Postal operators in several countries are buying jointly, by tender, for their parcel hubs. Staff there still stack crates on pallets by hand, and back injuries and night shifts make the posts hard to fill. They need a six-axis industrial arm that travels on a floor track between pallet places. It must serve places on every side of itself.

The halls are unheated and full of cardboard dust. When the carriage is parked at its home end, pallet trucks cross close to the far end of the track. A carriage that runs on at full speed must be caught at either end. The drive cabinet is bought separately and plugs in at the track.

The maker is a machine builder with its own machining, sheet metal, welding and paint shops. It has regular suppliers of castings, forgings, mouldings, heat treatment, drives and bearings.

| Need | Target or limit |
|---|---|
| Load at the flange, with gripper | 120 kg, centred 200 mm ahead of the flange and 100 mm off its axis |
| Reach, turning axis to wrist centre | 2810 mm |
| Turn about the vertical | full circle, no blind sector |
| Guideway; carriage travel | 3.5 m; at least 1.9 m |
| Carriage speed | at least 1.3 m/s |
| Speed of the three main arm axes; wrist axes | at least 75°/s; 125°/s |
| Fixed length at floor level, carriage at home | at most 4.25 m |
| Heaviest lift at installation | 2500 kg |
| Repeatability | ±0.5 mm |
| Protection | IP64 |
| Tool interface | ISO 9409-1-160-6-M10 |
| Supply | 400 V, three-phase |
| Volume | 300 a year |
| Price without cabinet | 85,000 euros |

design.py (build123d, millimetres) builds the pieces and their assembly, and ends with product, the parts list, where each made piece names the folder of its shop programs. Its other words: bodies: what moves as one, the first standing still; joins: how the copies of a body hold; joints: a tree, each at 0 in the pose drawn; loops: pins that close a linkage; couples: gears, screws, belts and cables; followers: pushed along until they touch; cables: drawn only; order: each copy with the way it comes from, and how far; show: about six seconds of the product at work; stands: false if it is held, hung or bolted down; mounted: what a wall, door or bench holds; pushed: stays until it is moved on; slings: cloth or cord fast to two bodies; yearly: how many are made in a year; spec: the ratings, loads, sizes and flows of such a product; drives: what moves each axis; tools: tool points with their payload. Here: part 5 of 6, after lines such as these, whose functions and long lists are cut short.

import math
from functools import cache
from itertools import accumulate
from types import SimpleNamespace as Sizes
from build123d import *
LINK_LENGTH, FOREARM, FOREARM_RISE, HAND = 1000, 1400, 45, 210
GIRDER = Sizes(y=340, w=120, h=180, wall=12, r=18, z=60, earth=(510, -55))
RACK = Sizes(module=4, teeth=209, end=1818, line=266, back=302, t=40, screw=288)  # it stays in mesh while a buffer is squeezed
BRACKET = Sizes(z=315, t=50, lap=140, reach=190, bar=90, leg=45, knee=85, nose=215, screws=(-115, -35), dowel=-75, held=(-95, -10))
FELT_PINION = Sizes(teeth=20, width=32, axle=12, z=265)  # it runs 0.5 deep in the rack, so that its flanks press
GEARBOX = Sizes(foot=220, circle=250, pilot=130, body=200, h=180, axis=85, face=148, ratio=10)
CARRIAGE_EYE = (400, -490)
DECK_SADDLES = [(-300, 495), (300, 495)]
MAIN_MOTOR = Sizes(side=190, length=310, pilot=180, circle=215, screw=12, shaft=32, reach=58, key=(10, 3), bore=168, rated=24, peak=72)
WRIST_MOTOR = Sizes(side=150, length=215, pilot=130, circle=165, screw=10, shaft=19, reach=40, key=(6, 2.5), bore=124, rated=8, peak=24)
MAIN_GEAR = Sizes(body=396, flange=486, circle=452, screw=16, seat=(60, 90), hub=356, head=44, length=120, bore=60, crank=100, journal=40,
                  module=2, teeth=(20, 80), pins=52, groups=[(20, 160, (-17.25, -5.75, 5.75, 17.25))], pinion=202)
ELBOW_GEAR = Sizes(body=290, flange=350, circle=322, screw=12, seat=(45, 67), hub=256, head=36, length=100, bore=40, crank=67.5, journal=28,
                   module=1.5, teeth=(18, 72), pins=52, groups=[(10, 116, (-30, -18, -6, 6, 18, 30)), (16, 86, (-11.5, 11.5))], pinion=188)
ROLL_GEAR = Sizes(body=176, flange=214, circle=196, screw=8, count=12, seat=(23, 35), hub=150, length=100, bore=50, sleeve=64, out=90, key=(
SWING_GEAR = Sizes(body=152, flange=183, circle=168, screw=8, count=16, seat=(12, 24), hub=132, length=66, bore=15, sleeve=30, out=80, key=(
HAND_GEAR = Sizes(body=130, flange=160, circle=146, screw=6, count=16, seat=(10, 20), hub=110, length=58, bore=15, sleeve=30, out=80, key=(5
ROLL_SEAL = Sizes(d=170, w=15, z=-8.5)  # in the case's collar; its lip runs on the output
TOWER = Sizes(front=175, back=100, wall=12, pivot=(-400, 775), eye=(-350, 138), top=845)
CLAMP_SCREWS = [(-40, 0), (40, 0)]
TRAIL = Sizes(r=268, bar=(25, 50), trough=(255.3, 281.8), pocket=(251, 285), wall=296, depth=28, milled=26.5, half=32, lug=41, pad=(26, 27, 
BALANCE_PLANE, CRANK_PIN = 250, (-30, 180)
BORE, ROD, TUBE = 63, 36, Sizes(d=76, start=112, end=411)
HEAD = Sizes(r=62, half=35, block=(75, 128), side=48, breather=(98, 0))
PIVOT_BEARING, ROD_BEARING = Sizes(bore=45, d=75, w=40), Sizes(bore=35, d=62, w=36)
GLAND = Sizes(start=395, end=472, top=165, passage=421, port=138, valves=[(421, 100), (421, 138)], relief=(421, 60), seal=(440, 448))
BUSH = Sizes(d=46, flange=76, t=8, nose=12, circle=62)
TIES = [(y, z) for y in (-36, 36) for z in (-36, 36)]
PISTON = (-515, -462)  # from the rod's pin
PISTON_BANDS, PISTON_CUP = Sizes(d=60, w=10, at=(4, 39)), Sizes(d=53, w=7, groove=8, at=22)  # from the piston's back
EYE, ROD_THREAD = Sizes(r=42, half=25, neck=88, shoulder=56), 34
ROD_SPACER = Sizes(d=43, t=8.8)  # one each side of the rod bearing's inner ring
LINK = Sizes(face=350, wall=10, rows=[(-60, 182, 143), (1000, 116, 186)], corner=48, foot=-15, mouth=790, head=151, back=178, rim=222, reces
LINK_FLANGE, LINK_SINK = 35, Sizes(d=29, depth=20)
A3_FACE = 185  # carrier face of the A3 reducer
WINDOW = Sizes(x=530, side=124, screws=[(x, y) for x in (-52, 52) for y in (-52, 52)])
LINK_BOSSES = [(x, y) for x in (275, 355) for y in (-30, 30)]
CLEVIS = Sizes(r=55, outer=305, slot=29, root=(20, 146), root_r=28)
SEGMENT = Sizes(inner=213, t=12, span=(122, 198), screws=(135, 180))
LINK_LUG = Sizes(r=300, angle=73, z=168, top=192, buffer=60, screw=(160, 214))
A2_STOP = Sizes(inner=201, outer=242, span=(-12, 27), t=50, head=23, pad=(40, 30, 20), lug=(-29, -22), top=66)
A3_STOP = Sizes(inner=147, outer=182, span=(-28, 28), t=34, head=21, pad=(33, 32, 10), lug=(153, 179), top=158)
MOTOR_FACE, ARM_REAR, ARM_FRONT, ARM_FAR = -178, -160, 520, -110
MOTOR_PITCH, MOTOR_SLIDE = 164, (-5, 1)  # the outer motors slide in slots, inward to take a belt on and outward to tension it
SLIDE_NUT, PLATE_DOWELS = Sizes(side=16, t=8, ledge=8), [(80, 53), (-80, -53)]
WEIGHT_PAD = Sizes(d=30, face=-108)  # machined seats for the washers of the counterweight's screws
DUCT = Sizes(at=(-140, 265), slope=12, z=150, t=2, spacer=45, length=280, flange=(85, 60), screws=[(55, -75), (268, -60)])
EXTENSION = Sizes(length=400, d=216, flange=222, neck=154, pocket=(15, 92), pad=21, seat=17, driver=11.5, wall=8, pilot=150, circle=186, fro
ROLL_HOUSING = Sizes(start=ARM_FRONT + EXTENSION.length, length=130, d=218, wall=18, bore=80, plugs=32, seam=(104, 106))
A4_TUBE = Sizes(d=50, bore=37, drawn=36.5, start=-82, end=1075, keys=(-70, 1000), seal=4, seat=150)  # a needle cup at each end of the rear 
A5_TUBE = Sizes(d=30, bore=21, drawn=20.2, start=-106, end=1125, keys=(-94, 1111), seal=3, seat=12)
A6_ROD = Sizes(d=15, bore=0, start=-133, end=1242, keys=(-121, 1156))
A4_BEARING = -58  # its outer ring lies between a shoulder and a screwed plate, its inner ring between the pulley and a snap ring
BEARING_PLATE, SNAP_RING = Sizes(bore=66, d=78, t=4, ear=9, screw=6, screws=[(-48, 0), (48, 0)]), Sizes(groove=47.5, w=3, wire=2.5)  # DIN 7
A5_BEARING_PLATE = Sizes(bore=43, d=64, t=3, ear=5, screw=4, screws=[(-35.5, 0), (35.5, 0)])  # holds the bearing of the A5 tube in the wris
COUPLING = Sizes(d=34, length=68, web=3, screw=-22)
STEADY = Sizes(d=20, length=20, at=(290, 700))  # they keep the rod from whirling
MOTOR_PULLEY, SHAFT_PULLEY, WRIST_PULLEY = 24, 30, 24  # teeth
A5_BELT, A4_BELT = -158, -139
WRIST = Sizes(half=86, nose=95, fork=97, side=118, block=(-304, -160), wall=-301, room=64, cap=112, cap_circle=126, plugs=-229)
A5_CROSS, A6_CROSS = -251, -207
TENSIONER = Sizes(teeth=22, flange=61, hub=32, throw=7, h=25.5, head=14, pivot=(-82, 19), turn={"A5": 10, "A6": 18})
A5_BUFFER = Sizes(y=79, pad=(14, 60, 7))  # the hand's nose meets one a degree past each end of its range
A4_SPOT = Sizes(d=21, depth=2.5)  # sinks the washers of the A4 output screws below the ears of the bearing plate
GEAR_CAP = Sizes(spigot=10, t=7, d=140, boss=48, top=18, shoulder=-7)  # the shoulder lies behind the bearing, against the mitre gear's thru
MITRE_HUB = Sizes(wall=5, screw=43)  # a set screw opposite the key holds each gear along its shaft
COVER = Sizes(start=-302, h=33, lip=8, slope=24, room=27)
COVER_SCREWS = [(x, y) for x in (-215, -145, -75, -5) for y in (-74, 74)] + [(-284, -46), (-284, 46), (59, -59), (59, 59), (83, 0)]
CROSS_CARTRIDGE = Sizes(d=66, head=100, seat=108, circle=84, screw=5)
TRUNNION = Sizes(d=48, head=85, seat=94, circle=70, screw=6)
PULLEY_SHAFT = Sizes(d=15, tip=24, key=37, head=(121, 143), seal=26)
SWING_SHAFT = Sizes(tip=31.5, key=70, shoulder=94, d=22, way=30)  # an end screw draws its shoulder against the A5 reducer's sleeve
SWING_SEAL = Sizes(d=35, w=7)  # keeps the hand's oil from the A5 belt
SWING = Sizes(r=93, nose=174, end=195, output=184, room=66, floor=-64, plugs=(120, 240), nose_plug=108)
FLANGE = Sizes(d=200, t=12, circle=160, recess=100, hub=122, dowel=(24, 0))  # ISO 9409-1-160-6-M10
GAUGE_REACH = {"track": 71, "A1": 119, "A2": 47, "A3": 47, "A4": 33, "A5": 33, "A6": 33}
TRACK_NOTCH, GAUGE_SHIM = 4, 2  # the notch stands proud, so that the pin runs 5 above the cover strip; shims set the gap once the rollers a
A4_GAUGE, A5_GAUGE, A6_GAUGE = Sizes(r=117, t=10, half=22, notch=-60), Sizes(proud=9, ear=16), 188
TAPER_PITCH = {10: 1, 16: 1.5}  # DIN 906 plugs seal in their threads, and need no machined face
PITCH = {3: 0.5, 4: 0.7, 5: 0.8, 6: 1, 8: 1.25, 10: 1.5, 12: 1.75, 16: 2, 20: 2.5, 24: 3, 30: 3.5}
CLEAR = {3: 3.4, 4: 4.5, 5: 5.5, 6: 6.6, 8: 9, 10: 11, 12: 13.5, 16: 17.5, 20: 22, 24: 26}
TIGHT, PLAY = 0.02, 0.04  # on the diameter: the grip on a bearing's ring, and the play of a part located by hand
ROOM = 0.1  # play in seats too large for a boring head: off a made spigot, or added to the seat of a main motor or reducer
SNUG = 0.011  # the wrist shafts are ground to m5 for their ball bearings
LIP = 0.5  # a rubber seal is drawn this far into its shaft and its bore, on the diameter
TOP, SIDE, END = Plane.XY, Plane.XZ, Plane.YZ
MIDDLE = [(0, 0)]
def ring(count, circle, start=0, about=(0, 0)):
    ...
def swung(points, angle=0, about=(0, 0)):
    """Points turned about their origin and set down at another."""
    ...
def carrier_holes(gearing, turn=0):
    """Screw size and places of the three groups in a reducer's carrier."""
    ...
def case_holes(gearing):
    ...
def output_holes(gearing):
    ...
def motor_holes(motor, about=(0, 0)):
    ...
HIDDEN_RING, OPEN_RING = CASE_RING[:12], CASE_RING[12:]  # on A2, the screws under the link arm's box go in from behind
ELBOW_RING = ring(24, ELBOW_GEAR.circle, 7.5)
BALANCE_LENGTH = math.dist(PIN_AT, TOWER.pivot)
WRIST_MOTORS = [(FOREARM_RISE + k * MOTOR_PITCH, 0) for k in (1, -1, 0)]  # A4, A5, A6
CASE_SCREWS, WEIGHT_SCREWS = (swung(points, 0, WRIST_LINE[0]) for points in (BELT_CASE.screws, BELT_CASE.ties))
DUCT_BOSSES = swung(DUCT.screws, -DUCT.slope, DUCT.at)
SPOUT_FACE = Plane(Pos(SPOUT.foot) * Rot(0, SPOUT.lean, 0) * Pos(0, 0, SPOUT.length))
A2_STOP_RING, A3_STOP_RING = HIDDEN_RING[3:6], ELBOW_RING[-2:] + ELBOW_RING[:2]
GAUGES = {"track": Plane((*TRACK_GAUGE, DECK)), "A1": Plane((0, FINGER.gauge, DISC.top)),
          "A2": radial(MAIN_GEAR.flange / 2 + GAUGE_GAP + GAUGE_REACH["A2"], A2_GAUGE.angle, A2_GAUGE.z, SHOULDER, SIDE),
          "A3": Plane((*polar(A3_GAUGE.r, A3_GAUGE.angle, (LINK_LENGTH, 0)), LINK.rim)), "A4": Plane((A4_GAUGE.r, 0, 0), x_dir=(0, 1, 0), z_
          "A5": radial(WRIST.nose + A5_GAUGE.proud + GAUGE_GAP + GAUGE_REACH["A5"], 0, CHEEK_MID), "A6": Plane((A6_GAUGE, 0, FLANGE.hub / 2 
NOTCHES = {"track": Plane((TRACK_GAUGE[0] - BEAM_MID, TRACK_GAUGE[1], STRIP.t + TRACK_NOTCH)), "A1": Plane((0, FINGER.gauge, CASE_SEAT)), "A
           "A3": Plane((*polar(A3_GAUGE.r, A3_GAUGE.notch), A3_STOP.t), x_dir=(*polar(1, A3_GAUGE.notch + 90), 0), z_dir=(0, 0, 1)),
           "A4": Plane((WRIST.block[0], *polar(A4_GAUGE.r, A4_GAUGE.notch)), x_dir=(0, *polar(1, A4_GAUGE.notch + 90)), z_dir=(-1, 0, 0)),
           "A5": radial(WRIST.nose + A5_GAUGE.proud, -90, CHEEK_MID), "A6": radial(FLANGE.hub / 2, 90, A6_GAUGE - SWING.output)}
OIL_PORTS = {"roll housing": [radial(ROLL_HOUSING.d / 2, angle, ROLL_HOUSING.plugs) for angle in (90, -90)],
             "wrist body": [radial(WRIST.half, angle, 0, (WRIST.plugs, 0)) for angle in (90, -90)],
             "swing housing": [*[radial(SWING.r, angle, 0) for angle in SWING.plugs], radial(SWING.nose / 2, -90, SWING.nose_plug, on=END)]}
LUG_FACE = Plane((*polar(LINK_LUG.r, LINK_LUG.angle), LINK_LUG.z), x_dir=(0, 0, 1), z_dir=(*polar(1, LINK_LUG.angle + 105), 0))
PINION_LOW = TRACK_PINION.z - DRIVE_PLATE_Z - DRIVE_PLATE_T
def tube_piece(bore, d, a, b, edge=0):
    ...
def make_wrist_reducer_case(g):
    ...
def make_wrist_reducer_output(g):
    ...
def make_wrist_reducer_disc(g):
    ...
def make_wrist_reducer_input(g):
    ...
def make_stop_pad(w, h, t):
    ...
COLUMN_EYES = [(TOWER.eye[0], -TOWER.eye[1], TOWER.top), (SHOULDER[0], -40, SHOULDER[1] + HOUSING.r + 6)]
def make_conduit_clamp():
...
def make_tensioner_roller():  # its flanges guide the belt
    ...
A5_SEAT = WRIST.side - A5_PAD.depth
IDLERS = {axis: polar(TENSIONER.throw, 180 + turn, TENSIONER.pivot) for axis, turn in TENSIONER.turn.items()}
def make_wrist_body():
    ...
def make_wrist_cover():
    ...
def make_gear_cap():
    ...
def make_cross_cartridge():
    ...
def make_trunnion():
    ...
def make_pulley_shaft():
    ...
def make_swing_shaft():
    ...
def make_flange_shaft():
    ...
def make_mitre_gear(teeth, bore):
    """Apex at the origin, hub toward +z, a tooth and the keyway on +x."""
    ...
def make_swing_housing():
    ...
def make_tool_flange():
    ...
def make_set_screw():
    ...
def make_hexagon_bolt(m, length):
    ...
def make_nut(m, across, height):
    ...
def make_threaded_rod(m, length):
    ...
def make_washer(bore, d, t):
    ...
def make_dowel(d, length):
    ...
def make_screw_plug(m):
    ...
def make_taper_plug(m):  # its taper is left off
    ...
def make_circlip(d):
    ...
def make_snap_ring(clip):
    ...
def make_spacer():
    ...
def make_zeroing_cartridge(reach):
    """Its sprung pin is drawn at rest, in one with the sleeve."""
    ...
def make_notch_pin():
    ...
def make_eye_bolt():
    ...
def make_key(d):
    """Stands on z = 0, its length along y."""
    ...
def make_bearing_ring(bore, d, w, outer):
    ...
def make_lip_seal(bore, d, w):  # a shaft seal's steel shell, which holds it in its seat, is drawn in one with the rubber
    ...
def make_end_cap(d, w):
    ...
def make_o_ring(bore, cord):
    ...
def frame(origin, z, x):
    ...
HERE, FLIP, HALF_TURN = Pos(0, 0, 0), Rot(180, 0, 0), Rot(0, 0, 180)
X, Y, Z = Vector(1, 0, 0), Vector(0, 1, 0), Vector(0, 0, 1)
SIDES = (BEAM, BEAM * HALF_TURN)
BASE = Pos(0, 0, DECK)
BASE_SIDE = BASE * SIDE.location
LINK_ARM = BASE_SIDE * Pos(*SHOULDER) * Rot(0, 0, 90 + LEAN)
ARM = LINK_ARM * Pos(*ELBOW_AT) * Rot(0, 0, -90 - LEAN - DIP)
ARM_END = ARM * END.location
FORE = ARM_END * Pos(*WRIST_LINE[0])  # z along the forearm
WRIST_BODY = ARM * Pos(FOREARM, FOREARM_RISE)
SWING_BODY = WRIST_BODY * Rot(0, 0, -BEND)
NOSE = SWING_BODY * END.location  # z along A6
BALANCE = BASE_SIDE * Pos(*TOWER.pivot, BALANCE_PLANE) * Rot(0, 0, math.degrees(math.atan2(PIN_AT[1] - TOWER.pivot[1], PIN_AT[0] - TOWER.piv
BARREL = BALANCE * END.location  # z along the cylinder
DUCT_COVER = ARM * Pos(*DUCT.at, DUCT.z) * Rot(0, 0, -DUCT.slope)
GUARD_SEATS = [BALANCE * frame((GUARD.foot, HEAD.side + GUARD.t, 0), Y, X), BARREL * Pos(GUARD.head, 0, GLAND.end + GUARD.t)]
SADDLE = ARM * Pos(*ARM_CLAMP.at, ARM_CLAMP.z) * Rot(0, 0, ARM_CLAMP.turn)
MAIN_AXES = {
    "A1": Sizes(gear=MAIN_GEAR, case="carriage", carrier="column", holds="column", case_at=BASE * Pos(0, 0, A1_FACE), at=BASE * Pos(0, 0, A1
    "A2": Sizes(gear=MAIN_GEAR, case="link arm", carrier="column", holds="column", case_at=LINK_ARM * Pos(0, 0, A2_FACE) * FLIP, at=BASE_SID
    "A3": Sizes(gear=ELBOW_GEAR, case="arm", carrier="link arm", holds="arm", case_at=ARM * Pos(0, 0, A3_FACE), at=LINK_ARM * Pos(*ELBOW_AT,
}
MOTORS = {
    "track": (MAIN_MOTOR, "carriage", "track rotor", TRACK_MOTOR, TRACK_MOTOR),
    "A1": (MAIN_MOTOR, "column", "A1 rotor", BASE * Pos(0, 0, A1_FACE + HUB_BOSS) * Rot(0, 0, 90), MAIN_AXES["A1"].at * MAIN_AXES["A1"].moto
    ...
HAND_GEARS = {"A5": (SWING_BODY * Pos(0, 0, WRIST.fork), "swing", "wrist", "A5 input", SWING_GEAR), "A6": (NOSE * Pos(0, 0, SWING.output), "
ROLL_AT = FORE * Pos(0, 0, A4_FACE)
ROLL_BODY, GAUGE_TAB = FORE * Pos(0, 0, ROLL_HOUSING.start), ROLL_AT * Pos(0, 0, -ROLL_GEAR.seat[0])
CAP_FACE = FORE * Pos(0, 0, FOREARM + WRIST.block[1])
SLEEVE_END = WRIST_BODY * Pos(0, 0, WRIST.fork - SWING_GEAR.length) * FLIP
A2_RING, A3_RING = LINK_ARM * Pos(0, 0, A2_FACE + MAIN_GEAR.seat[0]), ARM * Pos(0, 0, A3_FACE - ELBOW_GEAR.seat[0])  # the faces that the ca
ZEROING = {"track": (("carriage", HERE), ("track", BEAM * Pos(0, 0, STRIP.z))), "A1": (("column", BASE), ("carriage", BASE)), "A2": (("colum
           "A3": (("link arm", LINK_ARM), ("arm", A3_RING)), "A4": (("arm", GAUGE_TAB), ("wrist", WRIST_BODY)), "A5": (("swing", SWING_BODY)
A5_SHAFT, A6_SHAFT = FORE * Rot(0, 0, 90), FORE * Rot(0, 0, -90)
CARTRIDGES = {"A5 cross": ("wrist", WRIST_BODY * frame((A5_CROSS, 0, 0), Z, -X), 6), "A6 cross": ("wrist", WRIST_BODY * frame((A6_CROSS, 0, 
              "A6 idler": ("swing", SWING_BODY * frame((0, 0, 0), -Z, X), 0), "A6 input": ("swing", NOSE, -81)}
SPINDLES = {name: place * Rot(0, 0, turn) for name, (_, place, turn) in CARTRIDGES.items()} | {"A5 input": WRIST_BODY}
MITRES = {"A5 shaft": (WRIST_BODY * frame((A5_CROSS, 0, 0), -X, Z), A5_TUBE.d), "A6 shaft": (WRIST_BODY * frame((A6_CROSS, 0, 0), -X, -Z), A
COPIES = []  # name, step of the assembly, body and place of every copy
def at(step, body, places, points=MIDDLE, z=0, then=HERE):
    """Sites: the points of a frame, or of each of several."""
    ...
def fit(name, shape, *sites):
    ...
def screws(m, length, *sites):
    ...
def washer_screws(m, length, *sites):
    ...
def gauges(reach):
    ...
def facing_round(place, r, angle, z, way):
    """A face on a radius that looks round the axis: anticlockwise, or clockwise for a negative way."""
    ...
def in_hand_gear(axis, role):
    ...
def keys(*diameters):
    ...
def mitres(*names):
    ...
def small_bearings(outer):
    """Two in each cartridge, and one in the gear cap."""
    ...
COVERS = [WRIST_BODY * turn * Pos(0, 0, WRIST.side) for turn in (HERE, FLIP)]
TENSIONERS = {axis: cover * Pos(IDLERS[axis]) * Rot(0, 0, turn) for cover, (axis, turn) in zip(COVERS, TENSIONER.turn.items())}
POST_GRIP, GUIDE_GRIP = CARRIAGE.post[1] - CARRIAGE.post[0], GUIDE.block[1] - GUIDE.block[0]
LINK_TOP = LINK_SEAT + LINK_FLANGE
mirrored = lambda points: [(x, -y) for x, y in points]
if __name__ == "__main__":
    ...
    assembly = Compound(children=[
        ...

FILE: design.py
        *fit("Conduit clamp", make_conduit_clamp(), at("conduit clamp", "column", BASE * SPOUT_FACE.location)),  # Conduit clamp
        *fit("Conduit saddle", make_conduit_saddle(), at("conduit saddle", "arm", SADDLE), at("deck saddles", "carriage", BASE, DECK_SADDLES)),  # Conduit saddle
        *screws(8, 25, at("clamp screws", "column", BASE * SPOUT_FACE.location, CLAMP_SCREWS, 12), at("saddle screws", "arm", SADDLE, swung(CLAMP_SCREWS, 90), 12),
                at("deck saddle screws", "carriage", [BASE * Pos(p) for p in DECK_SADDLES], swung(CLAMP_SCREWS, 90), 12), at("segment screws", "link arm", LINK_ARM, SEGMENT_SCREWS, LINK_TOP + SEGMENT.t)),  # Cap screw M8x25
        *fit("Eye bolt", make_eye_bolt(), at("eye bolts", "column", [BASE * Pos(*p) * Rot(0, 0, turn) for p, turn in zip(COLUMN_EYES, (0, 70))]), at("carriage eye", "carriage", BASE, [CARRIAGE_EYE])),  # Eye bolt
        *fit("Zeroing cartridge", make_zeroing_cartridge(GAUGE_REACH["A4"]), gauges(GAUGE_REACH["A4"])),  # Zeroing cartridge
        *fit("Arm zeroing cartridge", make_zeroing_cartridge(GAUGE_REACH["A2"]), gauges(GAUGE_REACH["A2"])),  # Arm zeroing cartridge
        *fit("Column zeroing cartridge", make_zeroing_cartridge(GAUGE_REACH["A1"]), gauges(GAUGE_REACH["A1"])),  # Column zeroing cartridge
        *fit("Gauge shim", make_washer(10.1, 16, GAUGE_SHIM), at("gauge shim", "carriage", GAUGES["track"].location)),  # Gauge shim
        *fit("Track zeroing cartridge", make_zeroing_cartridge(GAUGE_REACH["track"]), at("track gauge", "carriage", GAUGES["track"].location, z=GAUGE_SHIM)),  # Track zeroing cartridge
        *fit("Notch pin", make_notch_pin(), [(f"{axis} notch", body, place * NOTCHES[axis].location) for axis, (_, (body, place)) in ZEROING.items()]),  # Notch pin
        # counterbalance
        *fit("Pivot pin", make_pivot_pin(), at("pivot pin", "column", BASE_SIDE, [TOWER.pivot], TOWER.front)),  # Pivot pin
        *fit("Pivot bearing inner", make_bearing_ring(**vars(PIVOT_BEARING), outer=False), at("pivot bearing", "column", BALANCE, z=-PIVOT_BEARING.w / 2)),  # Pivot bearing inner
        *fit("Pivot bearing outer", make_bearing_ring(**vars(PIVOT_BEARING), outer=True), at("pivot bearing", "cylinder", BALANCE, z=-PIVOT_BEARING.w / 2)),  # Pivot bearing outer
        *fit("Pivot cap", make_pivot_cap(), at("pivot cap", "cylinder", BALANCE, z=HEAD.half)),  # Pivot cap
        *fit("Cylinder head", make_cylinder_head(), at("cylinder head", "cylinder", BALANCE)),  # Cylinder head
        *fit("Cylinder tube", make_cylinder_tube(), at("cylinder tube", "cylinder", BARREL, z=TUBE.start)),  # Cylinder tube
        *fit("Tube seal", make_o_ring(TUBE.d - 4.84, 3), at("tube seal", "cylinder", BARREL, z=TUBE.end - 8)),  # Tube seal
        *fit("Gland block", make_gland_block(), at("gland block", "cylinder", BALANCE)),  # Gland block
        *fit("Rod seal", make_lip_seal(ROD - LIP, BUSH.d + LIP, 8), at("rod seal", "cylinder", BARREL, z=GLAND.seal[1], then=FLIP)),  # Rod seal
        *fit("Rod bush", make_rod_bush(), at("rod bush", "cylinder", BARREL, z=GLAND.end)),  # Rod bush
        *screws(6, 16, at("bush screws", "cylinder", BARREL, ring(4, BUSH.circle), GLAND.end + BUSH.t)),  # Cap screw M6x16
        *fit("Tie rod", make_threaded_rod(12, 380), at("tie rods", "cylinder", BARREL, TIES, GLAND.end + 14)),  # Tie rod
        *fit("Tie nut", make_nut(12, 18, 10.8), at("tie nuts", "cylinder", BARREL, TIES, GLAND.end)),  # Tie nut
        *fit("Piston", make_piston(), at("piston", "piston", BARREL, z=BALANCE_LENGTH)),  # Piston
        *fit("Piston rod", make_piston_rod(), at("piston rod", "piston", BARREL, z=BALANCE_LENGTH)),  # Piston rod
        *fit("Piston seal", make_lip_seal(PISTON_CUP.d, BORE, PISTON_CUP.w), at("piston seal", "piston", BARREL, z=BALANCE_LENGTH + PISTON[0] + PISTON_CUP.at)),  # Piston seal
        *fit("Guide band", tube_piece(PISTON_BANDS.d, BORE - PLAY, 0, PISTON_BANDS.w), *[at("guide bands", "piston", BARREL, z=BALANCE_LENGTH + PISTON[0] + z) for z in PISTON_BANDS.at]),  # Guide band
        *fit("Bellows", make_bellows(), at("bellows", "cylinder", BARREL, z=GLAND.end + BUSH.t)),  # Bellows
        *fit("Hose clamp", make_hose_clamp(), at("hose clamp", "piston", BARREL, z=GLAND.end + BUSH.t + 104)),  # Hose clamp
        *fit("Rod eye", make_rod_eye(), at("rod eye", "piston", BALANCE, [(BALANCE_LENGTH, 0)])),  # Rod eye
        *fit("Rod bearing inner", make_bearing_ring(**vars(ROD_BEARING), outer=False), at("rod bearing", "link arm", LINK_ARM, [CRANK_PIN], BALANCE_PLANE - ROD_BEARING.w / 2)),  # Rod bearing inner
        *fit("Rod bearing outer", make_bearing_ring(**vars(ROD_BEARING), outer=True), at("rod bearing", "piston", LINK_ARM, [CRANK_PIN], BALANCE_PLANE - ROD_BEARING.w / 2)),  # Rod bearing outer
        *fit("Rod circlip", make_circlip(ROD_BEARING.d), at("rod circlip", "piston", LINK_ARM, [CRANK_PIN], BALANCE_PLANE + ROD_BEARING.w / 2)),  # Rod circlip
        *fit("Rod spacer", make_washer(ROD_BEARING.bore + ROOM, ROD_SPACER.d, ROD_SPACER.t), at("rod spacers", "link arm", [LINK_ARM * Pos(*CRANK_PIN, BALANCE_PLANE) * turn for turn in (HERE, FLIP)], z=ROD_BEARING.w / 2)),  # Rod spacer
        *fit("Rod pin", make_rod_pin(), at("rod pin", "link arm", LINK_ARM, [CRANK_PIN], CLEVIS.outer)),  # Rod pin
        *fit("Accumulator", make_accumulator(), at("accumulator", "cylinder", BARREL, [(GLAND.port, 0)], GLAND.start, FLIP)),  # Accumulator
        *fit("Pressure gauge", make_pressure_gauge(), at("gauge", "cylinder", BALANCE, [(GLAND.passage, 0)], HEAD.side)),  # Pressure gauge
        *fit("Port plug", make_screw_plug(16), at("gland plug", "cylinder", BALANCE * frame((GLAND.passage, GLAND.top, 0), Y, X))),  # Port plug
        *fit("Valve cap", make_screw_plug(12), at("valve caps", "cylinder", BALANCE, GLAND.valves, HEAD.side)),  # Valve cap
        *fit("Breather", make_screw_plug(12), at("valve caps", "cylinder", BALANCE, [HEAD.breather], HEAD.side)),  # Breather
        *fit("Safety valve", make_safety_valve(), at("valve caps", "cylinder", BALANCE, [GLAND.relief], HEAD.side)),  # Safety valve
        *fit("Accumulator guard", make_accumulator_guard(), at("guard", "cylinder", BALANCE)),  # Accumulator guard
        *screws(8, 20, at("guard screws", "cylinder", GUARD_SEATS)),  # Cap screw M8x20
        # link arm
        *fit("Link arm", make_link_arm(), at("link arm", "link arm", LINK_ARM)),  # Link arm
        *washer_screws(16, 45, at("A2 open screws", "link arm", LINK_ARM, OPEN_RING, LINK_TOP - LINK_SINK.depth)),  # Washer screw M16x45
        *fit("A2 stop", make_a2_stop(), at("A2 stop", "link arm", A2_RING * FLIP)),  # A2 stop
        *screws(16, 80, at("A2 stop screws", "link arm", A2_RING, A2_STOP_RING, -A2_STOP.head, FLIP)),  # Cap screw M16x80
        *fit("A2 stop pad", make_stop_pad(*A2_STOP.pad), at("A2 pad", "link arm", facing_round(A2_RING, (A2_STOP.inner + A2_STOP.outer) / 2, A2_STOP.span[0], A2_STOP.pad[1] / 2 + 1 - A2_STOP.t, -1))),  # A2 stop pad
        *washer_screws(10, 60, at("A3 carrier screws", "link arm", MAIN_AXES["A3"].at, carrier_holes(ELBOW_GEAR)[0][1], LINK.floor - A3_FACE)),  # Washer screw M10x60
        *washer_screws(16, 60, at("A3 carrier screws", "link arm", MAIN_AXES["A3"].at, carrier_holes(ELBOW_GEAR)[1][1], LINK.floor - A3_FACE)),  # Washer screw M16x60
        *fit("Range segment", make_range_segment(), at("range segment", "link arm", LINK_ARM, z=LINK_TOP)),  # Range segment
        *fit("Access cover", make_access_cover(), at("access cover", "link arm", LINK_ARM, [(WINDOW.x, 0)], LINK.face + 3)),  # Access cover
        *fit("Blanking screw M8", make_hexagon_bolt(8, 12), at("link boss screws", "link arm", LINK_ARM, LINK_BOSSES, LINK.face + 3),
             at("girder screw", "track", SIDES[1] * frame((GIRDER.earth[0], GIRDER.y + GIRDER.w / 2, GIRDER.z + GIRDER.h / 2 + GIRDER.earth[1]), Y, X))),  # Blanking screw M8
        *fit("Shoulder buffer", make_axis_buffer(40, LINK_LUG.buffer), at("shoulder buffer", "link arm", LINK_ARM * LUG_FACE.location)),  # Shoulder buffer
        # arm
        *fit("Arm housing", make_arm_housing(), at("arm housing", "arm", ARM)),  # Arm housing
        *screws(12, 40, at("A3 case screws", "arm", A3_RING, [p for p in ELBOW_RING if p not in A3_STOP_RING])),  # Cap screw M12x40
        *fit("A3 stop", make_a3_stop(), at("A3 stop", "arm", A3_RING)),  # A3 stop
        *screws(12, 60, at("A3 stop screws", "arm", A3_RING, A3_STOP_RING, A3_STOP.head)),  # Cap screw M12x60
        *fit("A3 stop pad", make_stop_pad(*A3_STOP.pad), at("A3 pads", "arm", [facing_round(A3_RING, (A3_STOP.inner + A3_STOP.outer) / 2, angle, A3_STOP.t / 2, way) for angle, way in zip(A3_STOP.span, (-1, 1))])),  # A3 stop pad
        *fit("Motor plate", make_motor_plate(), at("motor plate", "arm", ARM)),  # Motor plate
        *fit("Plate dowel", make_dowel(8 + TIGHT, 20), at("plate dowels", "arm", ARM_END, PLATE_PINS, ARM_REAR - 8)),  # Plate dowel
        *fit("Slide nut", make_slide_nut(), at("slide nuts", "arm", ARM_END, [p for motor in WRIST_MOTORS[:2] for p in motor_holes(WRIST_MOTOR, motor)], MOTOR_FACE + SLIDE_NUT.ledge)),  # Slide nut
        *screws(8, 20, at("motor plate screws", "arm", ARM_END, CASE_SCREWS, MOTOR_FACE + 9, FLIP)),  # Cap screw M8x20
        *fit("Counterweight", make_counterweight(), at("counterweight", "arm", ARM)),  # Counterweight
        *washer_screws(16, 100, at("counterweight screws", "arm", ARM_END, WEIGHT_SCREWS, WEIGHT_PAD.face)),  # Washer screw M16x100
        *fit("Duct spacer", make_spacer(), at("duct spacers", "arm", ARM, DUCT_BOSSES, DUCT_SEAT)),  # Duct spacer
        *fit("Duct cover", make_duct_cover(), at("duct cover", "arm", DUCT_COVER)),  # Duct cover
        *fit("Extension", make_extension(), at("extension", "arm", FORE, z=ARM_FRONT)),  # Extension
        *fit("Sealing plug", make_end_cap(CLEAR[10] + 0.3, 6), at("extension plugs", "arm", FORE, ring(12, EXTENSION.circle), ARM_FRONT + EXTENSION.pocket[1], FLIP)),  # Sealing plug
        *fit("Roll housing", make_roll_housing(), at("roll housing", "arm", ROLL_BODY)),  # Roll housing
        *fit("Roll shaft seal", make_lip_seal(A4_TUBE.d, ROLL_HOUSING.bore, 8), at("roll shaft seal", "arm", ROLL_BODY, z=ROLL_HOUSING.wall - 8)),  # Roll shaft seal
        *fit("Small oil plug", make_taper_plug(10), *[at(f"{name} plugs", body, [place * face.location for face in OIL_PORTS[name]]) for name, body, place in
             (("roll housing", "arm", ROLL_BODY), ("wrist body", "wrist", WRIST_BODY), ("swing housing", "swing", SWING_BODY))]),  # Small oil plug
        *fit("Forearm dowel", make_dowel(8 + TIGHT, 20), at("forearm dowel", "arm", FORE, FOREARM_PIN, ARM_FRONT - 12)),  # Forearm dowel
        *washer_screws(10, 40, at("extension screws", "arm", FORE, ring(12, EXTENSION.circle), ARM_FRONT + EXTENSION.seat),
                       at("roll housing screws", "arm", FORE, ring(12, EXTENSION.front_circle, 15), ROLL_HOUSING.start + ROLL_HOUSING.wall)),  # Washer screw M10x40
        *fit("Roll reducer case", make_wrist_reducer_case(ROLL_GEAR), at("A4 reducer", "arm", ROLL_AT)),  # Roll reducer case
        *fit("Roll reducer output", make_wrist_reducer_output(ROLL_GEAR), at("A4 reducer", "wrist", ROLL_AT)),  # Roll reducer output
        *fit("Roll reducer disc", make_wrist_reducer_disc(ROLL_GEAR), at("A4 reducer", "wrist", ROLL_AT)),  # Roll reducer disc
        *fit("Roll reducer input", make_wrist_reducer_input(ROLL_GEAR), at("A4 reducer", "A4 shaft", ROLL_AT)),  # Roll reducer input
        *fit("Roll seal", make_lip_seal(ROLL_GEAR.hub, ROLL_SEAL.d, ROLL_SEAL.w), at("A4 reducer", "arm", ROLL_AT, z=ROLL_SEAL.z, then=FLIP)),  # Roll seal
        *screws(8, 30, at("A4 case screws", "arm", GAUGE_TAB, ROLL_SCREWS)),  # Cap screw M8x30
        *fit("Gauge tab", make_gauge_tab(), at("gauge tab", "arm", GAUGE_TAB)),  # Gauge tab
        *screws(8, 40, at("tab screws", "arm", GAUGE_TAB, TAB_SCREWS, A4_GAUGE.t)),  # Cap screw M8x40
        # wrist drive
        *fit("A4 shaft", make_a4_shaft(), at("A4 shaft", "A4 shaft", FORE)),  # A4 shaft
        *fit("A5 shaft", make_a5_shaft(), at("A5 shaft", "A5 shaft", A5_SHAFT)),  # A5 shaft
        *fit("A6 shaft", make_a6_shaft(), at("A6 shaft", "A6 shaft", A6_SHAFT)),  # A6 shaft
        *fit("A4 shaft bearing inner", make_bearing_ring(50, 72, 12, False), at("A4 shaft bearing", "A4 shaft", FORE, z=A4_BEARING + 12, then=FLIP)),  # A4 shaft bearing inner

        *fit("A4 shaft bearing outer", make_bearing_ring(50, 72, 12, True), at("A4 shaft bearing", "arm", FORE, z=A4_BEARING + 12, then=FLIP)),  # A4 shaft bearing outer
        *fit("A4 snap ring", make_snap_ring(SNAP_RING), at("A4 snap ring", "A4 shaft", FORE, z=A4_RING_AT)),  # A4 snap ring
        *fit("Bearing plate", make_bearing_plate(), at("bearing plate", "arm", FORE, z=A4_BEARING, then=FLIP)),  # Bearing plate
        *screws(6, 16, at("bearing plate screws", "arm", FORE, BEARING_PLATE.screws, A4_BEARING - BEARING_PLATE.t, FLIP)),  # Cap screw M6x16
        *fit("A5 shaft bearing inner", make_bearing_ring(30, 47, 9, False), at("A5 shaft bearing", "A5 shaft", FORE, z=FOREARM + WRIST.wall - 9)),  # A5 shaft bearing inner
        *fit("A5 shaft bearing outer", make_bearing_ring(30, 47, 9, True), at("A5 shaft bearing", "wrist", FORE, z=FOREARM + WRIST.wall - 9)),  # A5 shaft bearing outer
        *fit("A5 bearing plate", make_a5_bearing_plate(), at("A5 bearing plate", "wrist", FORE, z=FOREARM + WRIST.wall)),  # A5 bearing plate
        *screws(4, 10, at("A5 plate screws", "wrist", FORE, A5_BEARING_PLATE.screws, FOREARM + WRIST.wall + A5_BEARING_PLATE.t)),  # Cap screw M4x10
        *fit("Large needle cup", tube_piece(A5_TUBE.d + SNUG + PLAY, A4_TUBE.bore + TIGHT, 0, 12, 0.4), at("A4 cups", "A4 shaft", [FORE * Pos(0, 0, A4_TUBE.start + 12) * FLIP, FORE * Pos(0, 0, A4_TUBE.end - A4_TUBE.seal - 12)]),
             at("A4 inner cup", "A4 shaft", FORE, z=A4_TUBE.start + A4_TUBE.seat, then=FLIP)),  # Large needle cup
        *fit("Small needle cup", tube_piece(A6_ROD.d + SNUG + PLAY, A5_TUBE.bore + TIGHT, 0, 12, 0.4), at("A5 cups", "A5 shaft", [FORE * Pos(0, 0, A5_TUBE.start + 12) * FLIP, FORE * Pos(0, 0, A5_TUBE.end - A5_TUBE.seal - 12)])),  # Small needle cup
        *fit("Large tube seal", make_lip_seal(A5_TUBE.d, A4_TUBE.bore, A4_TUBE.seal), at("A4 tube seal", "A4 shaft", FORE, z=A4_TUBE.end - A4_TUBE.seal)),  # Large tube seal
        *fit("Small tube seal", make_lip_seal(A6_ROD.d, A5_TUBE.bore, A5_TUBE.seal), at("A5 tube seal", "A5 shaft", FORE, z=A5_TUBE.end - A5_TUBE.seal)),  # Small tube seal
        *fit("Steady bush", tube_piece(A6_ROD.d + SNUG + 2 * PLAY, STEADY.d, 0, STEADY.length, 0.5), at("steadies", "A5 shaft", [FORE * Pos(0, 0, STEADY.at[0]) * FLIP, FORE * Pos(0, 0, STEADY.at[1])])),  # Steady bush
        *fit("Large key", make_key(30), keys(30, 50)),  # Large key
        *fit("Small key", make_key(15), keys(15)),  # Small key
        *fit("A4 pulley", make_a4_pulley(), at("A4 pulley", "A4 shaft", FORE)),  # A4 pulley
        *fit("A5 pulley", make_a5_pulley(), at("A5 pulley", "A5 shaft", A5_SHAFT)),  # A5 pulley
        *fit("A4 motor pulley", make_motor_pulley(A4_BELT), at("A4 pinion", "A4 rotor", MOTORS["A4"][4])),  # A4 motor pulley
        *fit("A5 motor pulley", make_motor_pulley(A5_BELT), at("A5 pinion", "A5 rotor", MOTORS["A5"][4])),  # A5 motor pulley
        *fit("Shaft coupling", make_coupling(), at("coupling", "A6 shaft", MOTORS["A6"][4])),  # Shaft coupling
        *fit("Motor belt", make_belt(SHAFT_PULLEY, MOTOR_PULLEY, MOTOR_PITCH), at("motor belts", "arm", [FORE * Pos(0, 0, A4_BELT + 0.5), FORE * Pos(0, 0, A5_BELT + 0.5) * HALF_TURN])),  # Motor belt
        # wrist
        *fit("Wrist body", make_wrist_body(), at("wrist body", "wrist", WRIST_BODY)),  # Wrist body
        *washer_screws(10, 30, at("A4 output screws", "wrist", FORE, output_holes(ROLL_GEAR), FOREARM + WRIST.wall - A4_SPOT.depth),
                       at("A5 output screws", "wrist", WRIST_BODY, output_holes(SWING_GEAR), A5_SEAT)),  # Washer screw M10x30
        *fit("A5 stop pad", make_stop_pad(*A5_BUFFER.pad), at("A5 pads", "wrist", CAP_FACE, [(way * A5_BUFFER.y, 0) for way in (-1, 1)])),  # A5 stop pad
        *fit("Gear cap", make_gear_cap(), at("gear cap", "wrist", CAP_FACE)),  # Gear cap
        *fit("Cap circlip", make_circlip(32), at("cap circlip", "wrist", CAP_FACE, z=GEAR_CAP.shoulder + 9)),  # Cap circlip
        *fit("Rod end washer", make_washer(6.4, 18, 1.6), at("rod end washer", "A6 shaft", FORE, z=A6_ROD.end), at("A5 input washer", "A5 input", SLEEVE_END)),  # Rod end washer
        *fit("Bearing cap", make_end_cap(32, 7), at("bearing cap", "wrist", CAP_FACE, z=GEAR_CAP.top)),  # Bearing cap
        *fit("Cross cartridge", make_cross_cartridge(), *[at(f"{name} cartridge", *CARTRIDGES[name][:2]) for name in ("A5 cross", "A6 cross")]),  # Cross cartridge
        *fit("Trunnion", make_trunnion(), *[at(f"{name} cartridge", *CARTRIDGES[name][:2]) for name in ("A6 idler", "A6 input")]),  # Trunnion
        *screws(5, 16, at("gear cap screws", "wrist", CAP_FACE, ring(4, WRIST.cap_circle, 45), GEAR_CAP.t),
                *[at(f"{name} screws", *CARTRIDGES[name][:2], ring(6, CROSS_CARTRIDGE.circle, 30), WRIST.side - 5.5) for name in ("A5 cross", "A6 cross")]),  # Cap screw M5x16
        *screws(6, 30, *[at(f"{name} screws", *CARTRIDGES[name][:2], ring(6, TRUNNION.circle, 30), WRIST.side - 6.5) for name in ("A6 idler", "A6 input")]),  # Cap screw M6x30
        *fit("Small bearing inner", make_bearing_ring(15, 32, 9, False), small_bearings(False)),  # Small bearing inner
        *fit("Small bearing outer", make_bearing_ring(15, 32, 9, True), small_bearings(True)),  # Small bearing outer
        *fit("Cartridge seal", make_lip_seal(PULLEY_SHAFT.d, PULLEY_SHAFT.seal, 7), *[at(f"{name} seal", *CARTRIDGES[name][:2], z=WRIST.side - 10, then=FLIP) for name in CARTRIDGES if name != "A6 input"]),  # Cartridge seal
        *fit("Pulley shaft", make_pulley_shaft(), [(f"{name} shaft", name, SPINDLES[name]) for name in CARTRIDGES if name != "A6 input"]),  # Pulley shaft
        *fit("Swing shaft", make_swing_shaft(), at("A5 input shaft", "A5 input", WRIST_BODY)),  # Swing shaft
        *fit("Swing shaft seal", make_lip_seal(SWING_SHAFT.d, SWING_SEAL.d, SWING_SEAL.w), at("A5 input seal", "wrist", WRIST_BODY, z=A5_SEAT, then=FLIP)),  # Swing shaft seal
        *fit("Flange shaft", make_flange_shaft(), at("A6 input shaft", "A6 input", SPINDLES["A6 input"])),  # Flange shaft
        *fit("A5 shaft mitre gear", make_mitre_gear(30, A5_TUBE.d), mitres("A5 shaft")),  # A5 shaft mitre gear
        *fit("A5 cross mitre gear", make_mitre_gear(30, PULLEY_SHAFT.d), mitres("A5 cross")),  # A5 cross mitre gear
        *fit("A6 mitre gear", make_mitre_gear(20, PULLEY_SHAFT.d), mitres("A6 shaft", "A6 cross", "A6 idler", "A6 input")),  # A6 mitre gear
        *fit("Set screw", make_set_screw(), [(f"{name} set screw", name, place * frame((-(d + SNUG) / 2 - MITRE_HUB.wall, 0, MITRE_HUB.screw), -X, Z)) for name, (place, d) in MITRES.items()],
             at("coupling screw", "A6 shaft", MOTORS["A6"][4] * frame((-WRIST_MOTOR.shaft / 2 - MITRE_HUB.wall, 0, COUPLING.screw), -X, Z))),  # Set screw
        *fit("A5 belt", make_wrist_belt(A5_CROSS, IDLERS["A5"]), at("wrist belts", "wrist", WRIST_BODY, z=PULLEY_SHAFT.head[0] + 1)),  # A5 belt
        *fit("A6 belt", make_wrist_belt(A6_CROSS, IDLERS["A6"]), at("wrist belts", "wrist", WRIST_BODY * FLIP, z=PULLEY_SHAFT.head[0] + 1)),  # A6 belt
        *fit("Tensioner hub", make_tensioner_hub(), at("tensioners", "wrist", TENSIONERS.values())),  # Tensioner hub
        *fit("Tensioner roller", make_tensioner_roller(), [("tensioners", f"{axis} tensioner", place) for axis, place in TENSIONERS.items()]),  # Tensioner roller
        *screws(8, 25, at("tensioner screws", "wrist", TENSIONERS.values(), [(TENSIONER.throw, 0)], TENSIONER.head), at("A5 case screws", "swing", HAND_GEARS["A5"][0], case_holes(SWING_GEAR), -SWING_GEAR.seat[0])),  # Cap screw M8x25
        *fit("Wrist cover", make_wrist_cover(), at("wrist covers", "wrist", COVERS)),  # Wrist cover
        *screws(6, 20, at("wrist cover screws", "wrist", COVERS, COVER_SCREWS, COVER.lip), at("A6 case screws", "swing", HAND_GEARS["A6"][0], case_holes(HAND_GEAR), -HAND_GEAR.seat[0])),  # Cap screw M6x20
        *fit("Swing housing", make_swing_housing(), at("swing housing", "swing", SWING_BODY)),  # Swing housing
        *fit("Swing bearing inner", make_bearing_ring(85, 110, 13, False), at("swing bearing", "swing", WRIST_BODY * FLIP, z=WRIST.side - 13)),  # Swing bearing inner
        *fit("Swing bearing outer", make_bearing_ring(85, 110, 13, True), at("swing bearing", "wrist", WRIST_BODY * FLIP, z=WRIST.side - 13)),  # Swing bearing outer
        *fit("Swing reducer case", make_wrist_reducer_case(SWING_GEAR), in_hand_gear("A5", 1)),  # Swing reducer case
        *fit("Swing reducer output", make_wrist_reducer_output(SWING_GEAR), in_hand_gear("A5", 2)),  # Swing reducer output
        *fit("Swing reducer disc", make_wrist_reducer_disc(SWING_GEAR), in_hand_gear("A5", 2)),  # Swing reducer disc
        *fit("Swing reducer input", make_wrist_reducer_input(SWING_GEAR), in_hand_gear("A5", 3)),  # Swing reducer input
        *fit("Hand reducer case", make_wrist_reducer_case(HAND_GEAR), in_hand_gear("A6", 1)),  # Hand reducer case
        *fit("Hand reducer output", make_wrist_reducer_output(HAND_GEAR), in_hand_gear("A6", 2)),  # Hand reducer output
        *fit("Hand reducer disc", make_wrist_reducer_disc(HAND_GEAR), in_hand_gear("A6", 2)),  # Hand reducer disc
        *fit("Hand reducer input", make_wrist_reducer_input(HAND_GEAR), in_hand_gear("A6", 3)),  # Hand reducer input
        *fit("Tool flange", make_tool_flange(), at("tool flange", "flange", NOSE, z=SWING.output)),  # Tool flange
        *fit("Flange dowel", make_dowel(8 + TIGHT, 16), at("flange dowel", "flange", NOSE, [FLANGE.dowel], SWING.output - 8)),  # Flange dowel
        *screws(10, 25, at("flange screws", "flange", NOSE, output_holes(HAND_GEAR), SWING.output + 9)),  # Cap screw M10x25
    ])


# ================================================================ the product
def named(step, piece=""):
    return [c.name for c in COPIES if c.step == step and piece in c.piece]


def first(step, piece=""):
    return next(iter(named(step, piece)), "")


def point(place, x=0, y=0, z=0):
    return [round(v, 3) for v in (place * Pos(x, y, z)).position]


def way(place, x=0, y=0, z=1):
    return [round(v, 6) for v in (place * Pos(x, y, z)).position - place.position]


def put(step, travel, toward=None, **how):
    """Steps for a step's copies: they come from `toward`, or each along its own z (against it for a negative travel)."""
    ways = {}
    for c in (c for c in COPIES if c.step == step):
        ways.setdefault(tuple(toward or way(c.place, z=math.copysign(1, travel))), []).append(c.name)
    return [{"put": names, "from": list(w), "travel": abs(travel), **how} for w, names in ways.items()]


def start(step):
    return [{"put": named(step)}]


def laid(step, how):
    return [{"put": [name], "in_place": how} for name in named(step)]


def group(name, steps, travel=0, toward=None, path=None):
    return [{"group": name, "steps": steps}, {"put": [f"@{name}"], **({"path": path} if path else {"from": toward, "travel": travel})}]


def joined(kind, ones, others):
    return [[a, b, kind] for a, b in zip(ones * len(others) if len(ones) == 1 else ones, others * len(ones) if len(others) == 1 else others)]


def threads(m, points, a, b, on=TOP, male=False, pitch=None):
    return [{"male": male, "d": m, "pitch": pitch or PITCH[m], "from": point(on.location, x, y, a), "to": point(on.location, x, y, b)} for x, y in points]


def stud(m, a, b, pitch=None):
    return threads(m, MIDDLE, a, b, male=True, pitch=pitch)


def made(material, finish, **more):
    return {"material": material, "finish": finish, **more}


def bought(name, finish="steel", grams=None, material="steel", **more):
    return {"bought": name, "finish": finish, "material": material, **({"grams": grams} if grams else {}), **more}


ORANGE, GREY, BLACK = "#e8651a paint", "#3c3f42 paint", "#1b1c1f paint"
# The aluminium castings of arm and wrist that carry load are solution treated and aged to T6 before they are machined.
S355, DUCTILE, ALLOY, BAR_ALLOY, TOUGH, CASE_STEEL, SHEET = "structural steel S355", "ductile iron", "aluminium A356", "aluminium 6061-T6", "alloy steel 42CrMo4", "case-hardening steel 16MnCr5", "mild steel S235"
MAIN_SERVO, WRIST_SERVO = "AC servomotor 400 V 7.5 kW, 24 Nm at 3000 rpm, oil-tight, with 24 V brake of 50 Nm, thermistor and resolver", "AC servomotor 400 V 2.5 kW, 8 Nm at 3000 rpm, with 24 V brake, thermistor and resolver"
MAIN_UNIT, ELBOW_UNIT = "cycloidal reducer 208:1, 7000 Nm, with main bearings", "cycloidal reducer 209:1, 3200 Nm, with main bearings"
ROLL_UNIT = "hollow cycloidal reducer 100:1, 1300 Nm, with crossed-roller bearing and output seal"
SWING_UNIT, HAND_UNIT = (f"cycloidal reducer 100:1, {torque} Nm, with crossed-roller bearing and output seal" for torque in (600, 400))
ARM_INSERT = "size 16B, keyed, modular insert 830 V: 12 contacts of 40 A and 6 of 16 A"
TRACK_UNIT, ROUND_PLUG = "right-angle servo gearbox 10:1, 700 Nm", "round connector M23, keyed, 17 poles"
LUBRICATOR = f"spring-fed rack lubricator 60 ml with felt pinion, module {RACK.module}, {FELT_PINION.teeth} teeth, M12 stud"
carrier_threads = lambda g: [t for m, points in carrier_holes(g) for t in threads(m, points, 0, 6 - g.head)]
output_threads = lambda g: threads(10, output_holes(g), 0, -22)

PIECES = {
    "Floor plate": made(SHEET, GREY), "Foot pad": made(SHEET, GREY), "Foot bar": made(S355, GREY), "Girder": made(S355, GREY), "Cross tube": made(S355, GREY),
    "Trough floor": made(SHEET, GREY), "Rail seat": made(S355, GREY), "Trough wall": made(S355, GREY), "Shelf arm": made(SHEET, GREY), "Chain shelf": made(SHEET, GREY),
    "Cover strip": made(SHEET, GREY), "Buffer bracket": made(S355, GREY, threads=threads(16, [(0, BRACKET.t / 2)], BRACKET.reach - BRACKET.bar, BRACKET.reach - BRACKET.bar + 28, END)),
    "Buffer post": made(S355, GREY, threads=stud(16, -5, -22)), "Chain post": made(SHEET, ORANGE),
    "Carriage": made(DUCTILE, ORANGE), "Rail wiper": made("acetal (POM)", "black plastic"), "Drive plate": made(S355, GREY), "Chain driver": made(S355, GREY),
    "Track pinion": made(CASE_STEEL, "steel"), "Main pinion": made(CASE_STEEL, "steel"), "Elbow pinion": made(CASE_STEEL, "steel"),
    "Base": made(DUCTILE, ORANGE), "Rear post": made(SHEET, ORANGE), "Drum cover": made("steel DC01", BLACK), "Drum band": made("steel DC01", BLACK),
    "Junction box": made(ALLOY, BLACK), "Box lid": made("aluminium 5052-H32", BLACK), "Resolver board": made("FR4", "green"),
    "Column": made(DUCTILE, ORANGE), "Column panel": made("steel DC01", "zinc steel"),
    "Pivot pin": made(TOUGH, "steel"), "End washer": made("steel C45", "steel"), "Pivot cap": made(BAR_ALLOY, BLACK), "Cylinder head": made(DUCTILE, BLACK),
    "Cylinder tube": made(S355, BLACK), "Gland block": made(S355, BLACK), "Rod bush": made("phosphor bronze", "bronze"), "Piston": made(DUCTILE, "steel", threads=threads(24, MIDDLE, PISTON[1], PISTON[1] - ROD_THREAD - 2)),
    "Piston rod": made(TOUGH, "chrome", threads=stud(24, PISTON[1] - 7, PISTON[1] - ROD_THREAD) + stud(24, 7 - EYE.neck, ROD_THREAD - EYE.neck)),
    "Rod eye": made(TOUGH, BLACK, threads=threads(24, MIDDLE, -EYE.neck, ROD_THREAD + 2 - EYE.neck, END)), "Rod pin": made(TOUGH, "blackened steel"), "Accumulator guard": made(SHEET, BLACK),
    "Link arm": made(ALLOY, ORANGE), "Range segment": made(SHEET, "blackened steel"), "Trailing stop": made(S355, "blackened steel"), "A2 stop": made(S355, "blackened steel"), "A3 stop": made(S355, "blackened steel"), "Access cover": made("steel DC01", BLACK),
    "Arm housing": made(ALLOY, ORANGE), "Motor plate": made(BAR_ALLOY, ORANGE), "Counterweight": made("cast iron", BLACK), "Duct cover": made("steel DC01", ORANGE),
    "Extension": made(ALLOY, ORANGE), "Roll housing": made(BAR_ALLOY, ORANGE), "Gauge tab": made(SHEET, ORANGE),
    "A4 shaft": made(TOUGH, "steel"), "A5 shaft": made("hardened shaft steel", "steel"), "A6 shaft": made("hardened shaft steel", "steel"), "A4 pulley": made("aluminium 7075-T6", "aluminium"), "A5 pulley": made("aluminium 7075-T6", "aluminium"),
    "Wrist body": made(ALLOY, ORANGE), "Gear cap": made(BAR_ALLOY, BLACK), "Cross cartridge": made("steel C45", "steel"), "Trunnion": made("steel C45", "steel"),
    "Pulley shaft": made(TOUGH, "steel"), "Flange shaft": made(TOUGH, "steel"), "Wrist cover": made(ALLOY, ORANGE), "Swing housing": made(ALLOY, ORANGE), "Tool flange": made(TOUGH, "blackened steel"),
    "Bracket pad": made(S355, GREY), "Bracket shim": made("steel DC01", "zinc steel"), "Chain guide": made(SHEET, GREY), "Shelf wall": made(SHEET, GREY), "Bearing plate": made(SHEET, "blackened steel"), "Swing shaft": made(TOUGH, "steel"),
    "A5 bearing plate": made(SHEET, "blackened steel"), "Tray bar": made(SHEET, GREY), "Tray slat": made(SHEET, "black zinc steel"),
}
PIECES = {name: {"folder": name.lower().replace(" ", "_"), **piece} for name, piece in PIECES.items()} | {
    "Foot bolt": {"bought": "ISO4017 M20x50"}, "Foot washer": {"bought": "ISO7089 M20"}, "Jack screw": {"bought": "ISO4017 M20x50"}, "Jack nut": {"bought": "ISO4032 M20"},
    "Tie rod": bought("stud bolt M12x380, grade 10.9", "blackened steel", threads=stud(12, 0, -30) + stud(12, -355, -380)), "Tie nut": {"bought": "ISO4032 M12"}, "Strip screw": {"bought": "ISO10642 M5x16"}, "Blanking screw M10": {"bought": "ISO4017 M10x12"}, "Blanking screw M8": {"bought": "ISO4017 M8x12"}, "Base pin": {"bought": "ISO2338 20x120"},
    "Guide screw": {"bought": "ISO10642 M5x30"}, "Bracket dowel": bought("hardened dowel pin ISO 8735 16x70, with pulling thread"), "Gauge shim": bought("pack of shim rings DIN 988 10x16, 2 thick"),
    "Base bolt": bought("hexagon bolt M24x70, grade 10.9", "zinc steel", threads=stud(24, 0, -70)), "Base washer": bought("washer 25x50x5", "blackened steel"),
    "Rail": bought("hardened flat guide rail 90x30x3500"), "Rack": bought(f"hardened rack, module 4, {RACK.teeth} teeth"), "Glide strip": bought("glide strip 64x3 of polyamide with MoS2", "black plastic", material="PA6"),
    "Rack lubricator": bought(LUBRICATOR, "black plastic", 250, "PA6", threads=stud(12, 0, 20)), "Felt pinion": bought(LUBRICATOR, "#b9b2a0 fabric", 60, "felt"),
    "Track buffer": bought("hydraulic emergency shock absorber 3 kJ, 65 kN, stroke 50, with ribbed rubber boot and M16 stud", "black rubber", 3500, threads=stud(16, 0, -22)),
    **{name: bought("energy chain 60x205, pitch 128, radius 450, with stops against bending back, for running on its side", "black plastic", material="PA6-GF30") for name in ("Chain link", "Fixed chain bracket", "Moving chain bracket")},
    "Track roller": bought("stud-type track roller 110x44, M30, with eccentric collar 35", threads=stud(30, POST_GRIP, POST_GRIP + 35)), "Roller washer": bought("washer 31x56x4", "blackened steel"),
    "Roller nut": bought("hexagon nut M30", "zinc steel", threads=threads(30, MIDDLE, 0, 24)),
    "Guide roller": bought("stud-type track roller 62x29, M24, with eccentric collar 28", threads=stud(24, GUIDE_GRIP, GUIDE_GRIP + 29)), "Guide nut": bought("hexagon nut M24", "zinc steel", threads=threads(24, MIDDLE, 0, 21.5)),
    "Track gearbox": bought(TRACK_UNIT, BLACK, 20000, threads=threads(12, motor_holes(MAIN_MOTOR, (0, GEARBOX.axis)), GEARBOX.face, GEARBOX.face - 24, SIDE)),
    "Track gearbox output": bought(TRACK_UNIT, grams=7000, threads=threads(12, MIDDLE, PINION_LOW + 0.5, PINION_LOW + 24)), "Track gearbox input": bought(TRACK_UNIT, grams=900),
    **{f"{size} motor{part}": bought(name, finish, grams[k], material) for k, (size, name) in enumerate((("Main", MAIN_SERVO), ("Wrist", WRIST_SERVO))) for part, finish, material, grams in (
        ("", BLACK, "aluminium", (6500, 3200)), (" stator", "copper", "steel", (11000, 4600)), (" brake", "blackened steel", "steel", (2400, 1300)),
        (" resolver", "brass", "steel", (300, 200)), (" bearing", "steel", "steel", (200, 80)), (" rotor", "steel", "steel", (6400, 2500)))},
    "A1 reducer case": bought(MAIN_UNIT, "blackened steel", 31000), "A2 reducer case": bought(MAIN_UNIT, "blackened steel", 31000, threads=threads(16, mirrored(OPEN_RING), -MAIN_GEAR.seat[1], -MAIN_GEAR.seat[0])),
    "Main reducer carrier": bought(MAIN_UNIT, grams=44000, threads=carrier_threads(MAIN_GEAR)), "Main reducer bearing": bought(MAIN_UNIT, "chrome", 900),
    "Main reducer seal": bought(MAIN_UNIT, "#6b3a2a rubber", 90, "rubber FKM"), "Main reducer disc": bought(MAIN_UNIT, grams=10500), "Main reducer crank": bought(MAIN_UNIT, grams=3600),
    "Elbow reducer case": bought(ELBOW_UNIT, ORANGE, 13500), "Elbow reducer carrier": bought(ELBOW_UNIT, grams=20000, threads=carrier_threads(ELBOW_GEAR)), "Elbow reducer bearing": bought(ELBOW_UNIT, "chrome", 650),
    "Elbow reducer seal": bought(ELBOW_UNIT, "#6b3a2a rubber", 60, "rubber FKM"), "Elbow reducer disc": bought(ELBOW_UNIT, grams=4500), "Elbow reducer crank": bought(ELBOW_UNIT, grams=1600),
    "Roll reducer case": bought(ROLL_UNIT, ORANGE, 4800), "Roll reducer output": bought(ROLL_UNIT, grams=6200, threads=output_threads(ROLL_GEAR)),
    "Roll reducer disc": bought(ROLL_UNIT, grams=3800), "Roll reducer input": bought(ROLL_UNIT, grams=1200), "Roll seal": bought(ROLL_UNIT, "black rubber", 60, "rubber NBR"),
    "Swing reducer case": bought(SWING_UNIT, grams=3900), "Swing reducer output": bought(SWING_UNIT, grams=3100, threads=output_threads(SWING_GEAR)),
    "Swing reducer disc": bought(SWING_UNIT, grams=1700), "Swing reducer input": bought(SWING_UNIT, grams=340),
    "Hand reducer case": bought(HAND_UNIT, grams=2500), "Hand reducer output": bought(HAND_UNIT, grams=1900, threads=output_threads(HAND_GEAR)),
    "Hand reducer disc": bought(HAND_UNIT, grams=1000), "Hand reducer input": bought(HAND_UNIT, grams=300),
    **{name: bought(what, "black rubber", material="rubber NBR") for name, what in (
        ("Pinion seal", "radial shaft seal 35x47x7"), ("Swing shaft seal", "radial shaft seal 22x35x7"), ("Rod seal", "hydraulic rod seal 36x46x8"), ("Tube seal", "O-ring 71x3"),
        ("Roll shaft seal", "radial shaft seal 50x80x8"), ("Large tube seal", "sealing ring G 30x37x4"), ("Small tube seal", "sealing ring G 15x21x3"), ("Cartridge seal", "radial shaft seal 15x26x7"),
        ("Main case seal", "O-ring 390x4"), ("Elbow case seal", "O-ring 284x4"), ("Carrier seal", "O-ring 268x4"), ("Motor seal", "O-ring 176x2"), ("Lid seal", "O-ring 224x2"),
        ("Crank cap", "end cap 28x4"), ("Bore cap", "end cap 40x7"), ("Bearing cap", "end cap 32x7"), ("Sealing plug", "sealing plug for an 11 mm hole"), ("Panel grommet", "membrane grommet 72, for one 5 mm lead"),
        ("Resolver lead entry", "split cable grommet 50, six ways of 7 mm and one of 5"), ("Motor lead entry", "split cable grommet 50, seven ways"), ("Column lead entry", "split cable grommet 48"))},
    "Piston seal": bought("hydraulic piston U-cup 63x53x7 of polyurethane, 400 bar", "#2f5fa8 rubber", material="TPU"), "Guide band": bought("guide tape 10x1.5 of bronze-filled PTFE, cut to length", "#6b4a2a plastic", material="PTFE", flexible=True),
    **{f"{axis} stop pad": bought("polyurethane buffer pad {}x{}x{}".format(*stop.pad), "black rubber", material="TPU") for axis, stop in (("A1", TRAIL), ("A2", A2_STOP), ("A3", A3_STOP), ("A5", A5_BUFFER))},
    "Bellows": bought("sewn rod bellows 100x120 of coated fabric, with tie wire", "black fabric", 90, "fabric"), "Hose clamp": bought("worm-drive hose clamp 32-50", "stainless steel"),
    **{name: bought(f"taper plug DIN 906 M{m}x{TAPER_PITCH[m]}, coated with sealant", "zinc steel", threads=stud(m, 0, -10, TAPER_PITCH[m])) for name, m in (("Oil plug", 16), ("Small oil plug", 10))},
    "Port plug": bought("screw plug M16 with sealing ring", "zinc steel", threads=stud(16, 0, -12)), "Valve cap": bought("filling and bleeding valve M12 with sealing ring and cap", "zinc steel", threads=stud(12, 0, -12)),
    "Safety valve": bought("safety valve M12, 200 bar, with sealing ring", "blackened steel", threads=stud(12, 0, -12)), "Earth lug": bought("ring terminal M6, 6 mm2", "copper", material="copper"),
    "Breather": bought("breather plug M12", "brass", threads=stud(12, 0, -12)), "Notch pin": bought("hardened and ground dowel pin 6m6x16 with V-notch"),
    **{name: bought(f"gauge cartridge M10 with cap, reach {GAUGE_REACH[axis]}", ORANGE, threads=stud(10, 0, -10))
       for name, axis in (("Zeroing cartridge", "A4"), ("Arm zeroing cartridge", "A2"), ("Column zeroing cartridge", "A1"), ("Track zeroing cartridge", "track"))},
    "Eye bolt": bought("eye bolt DIN 580 M16", "zinc steel", threads=stud(16, 0, -27)), "Shoulder buffer": bought("rubber buffer 40x60 with M10 stud", "black rubber", 110, "rubber", threads=stud(10, 0, -16)),
    **{name: bought(f"heavy-duty connector, {ARM_INSERT}", "#8d9296 paint", 250, "aluminium") for name in ("Power socket", "Power plug")},
    **{name: bought(f"heavy-duty socket in a surface housing with one lever, {insert}", "#8d9296 paint", 450, "aluminium") for name, insert in (
        ("Supply socket", ARM_INSERT), ("Track supply socket", "size 16B, keyed, modular insert 830 V: 4 contacts of 40 A and 6 of 16 A"), ("Data socket", "size 16B, keyed, two shielded modules of 20 contacts"))},
    "Signal socket": bought(ROUND_PLUG, "chrome", 60, "brass", threads=stud(20, 0, -12)), "Signal plug": bought(ROUND_PLUG, "chrome", 70, "brass"),
    "Duct spacer": bought("hexagon spacer M6x45", "zinc steel", threads=stud(6, 0, -9) + threads(6, MIDDLE, DUCT.spacer, DUCT.spacer - 14)),
    "Conduit clamp": bought("conduit flange holder NW 48", ORANGE, 220, "aluminium"), "Conduit saddle": bought("conduit saddle holder NW 48", ORANGE, 200, "aluminium"),
    "Conduit clip": bought("snap-in conduit holder NW 48", "black plastic", material="PA6"), "Slide nut": bought("square nut M10, 16x8", "zinc steel", threads=threads(10, MIDDLE, 0, SLIDE_NUT.t)),
    "Slat dowel": {"bought": "ISO2338 8x20"}, "Plate dowel": {"bought": "ISO2338 8x20"}, "Forearm dowel": {"bought": "ISO2338 8x20"}, "Flange dowel": {"bought": "ISO2338 8x16"}, "Rod end washer": bought("washer ISO 7093 6.4x18x1.6", "zinc steel"), "Rod spacer": bought("bearing spacer ring 35x43x8.8"),
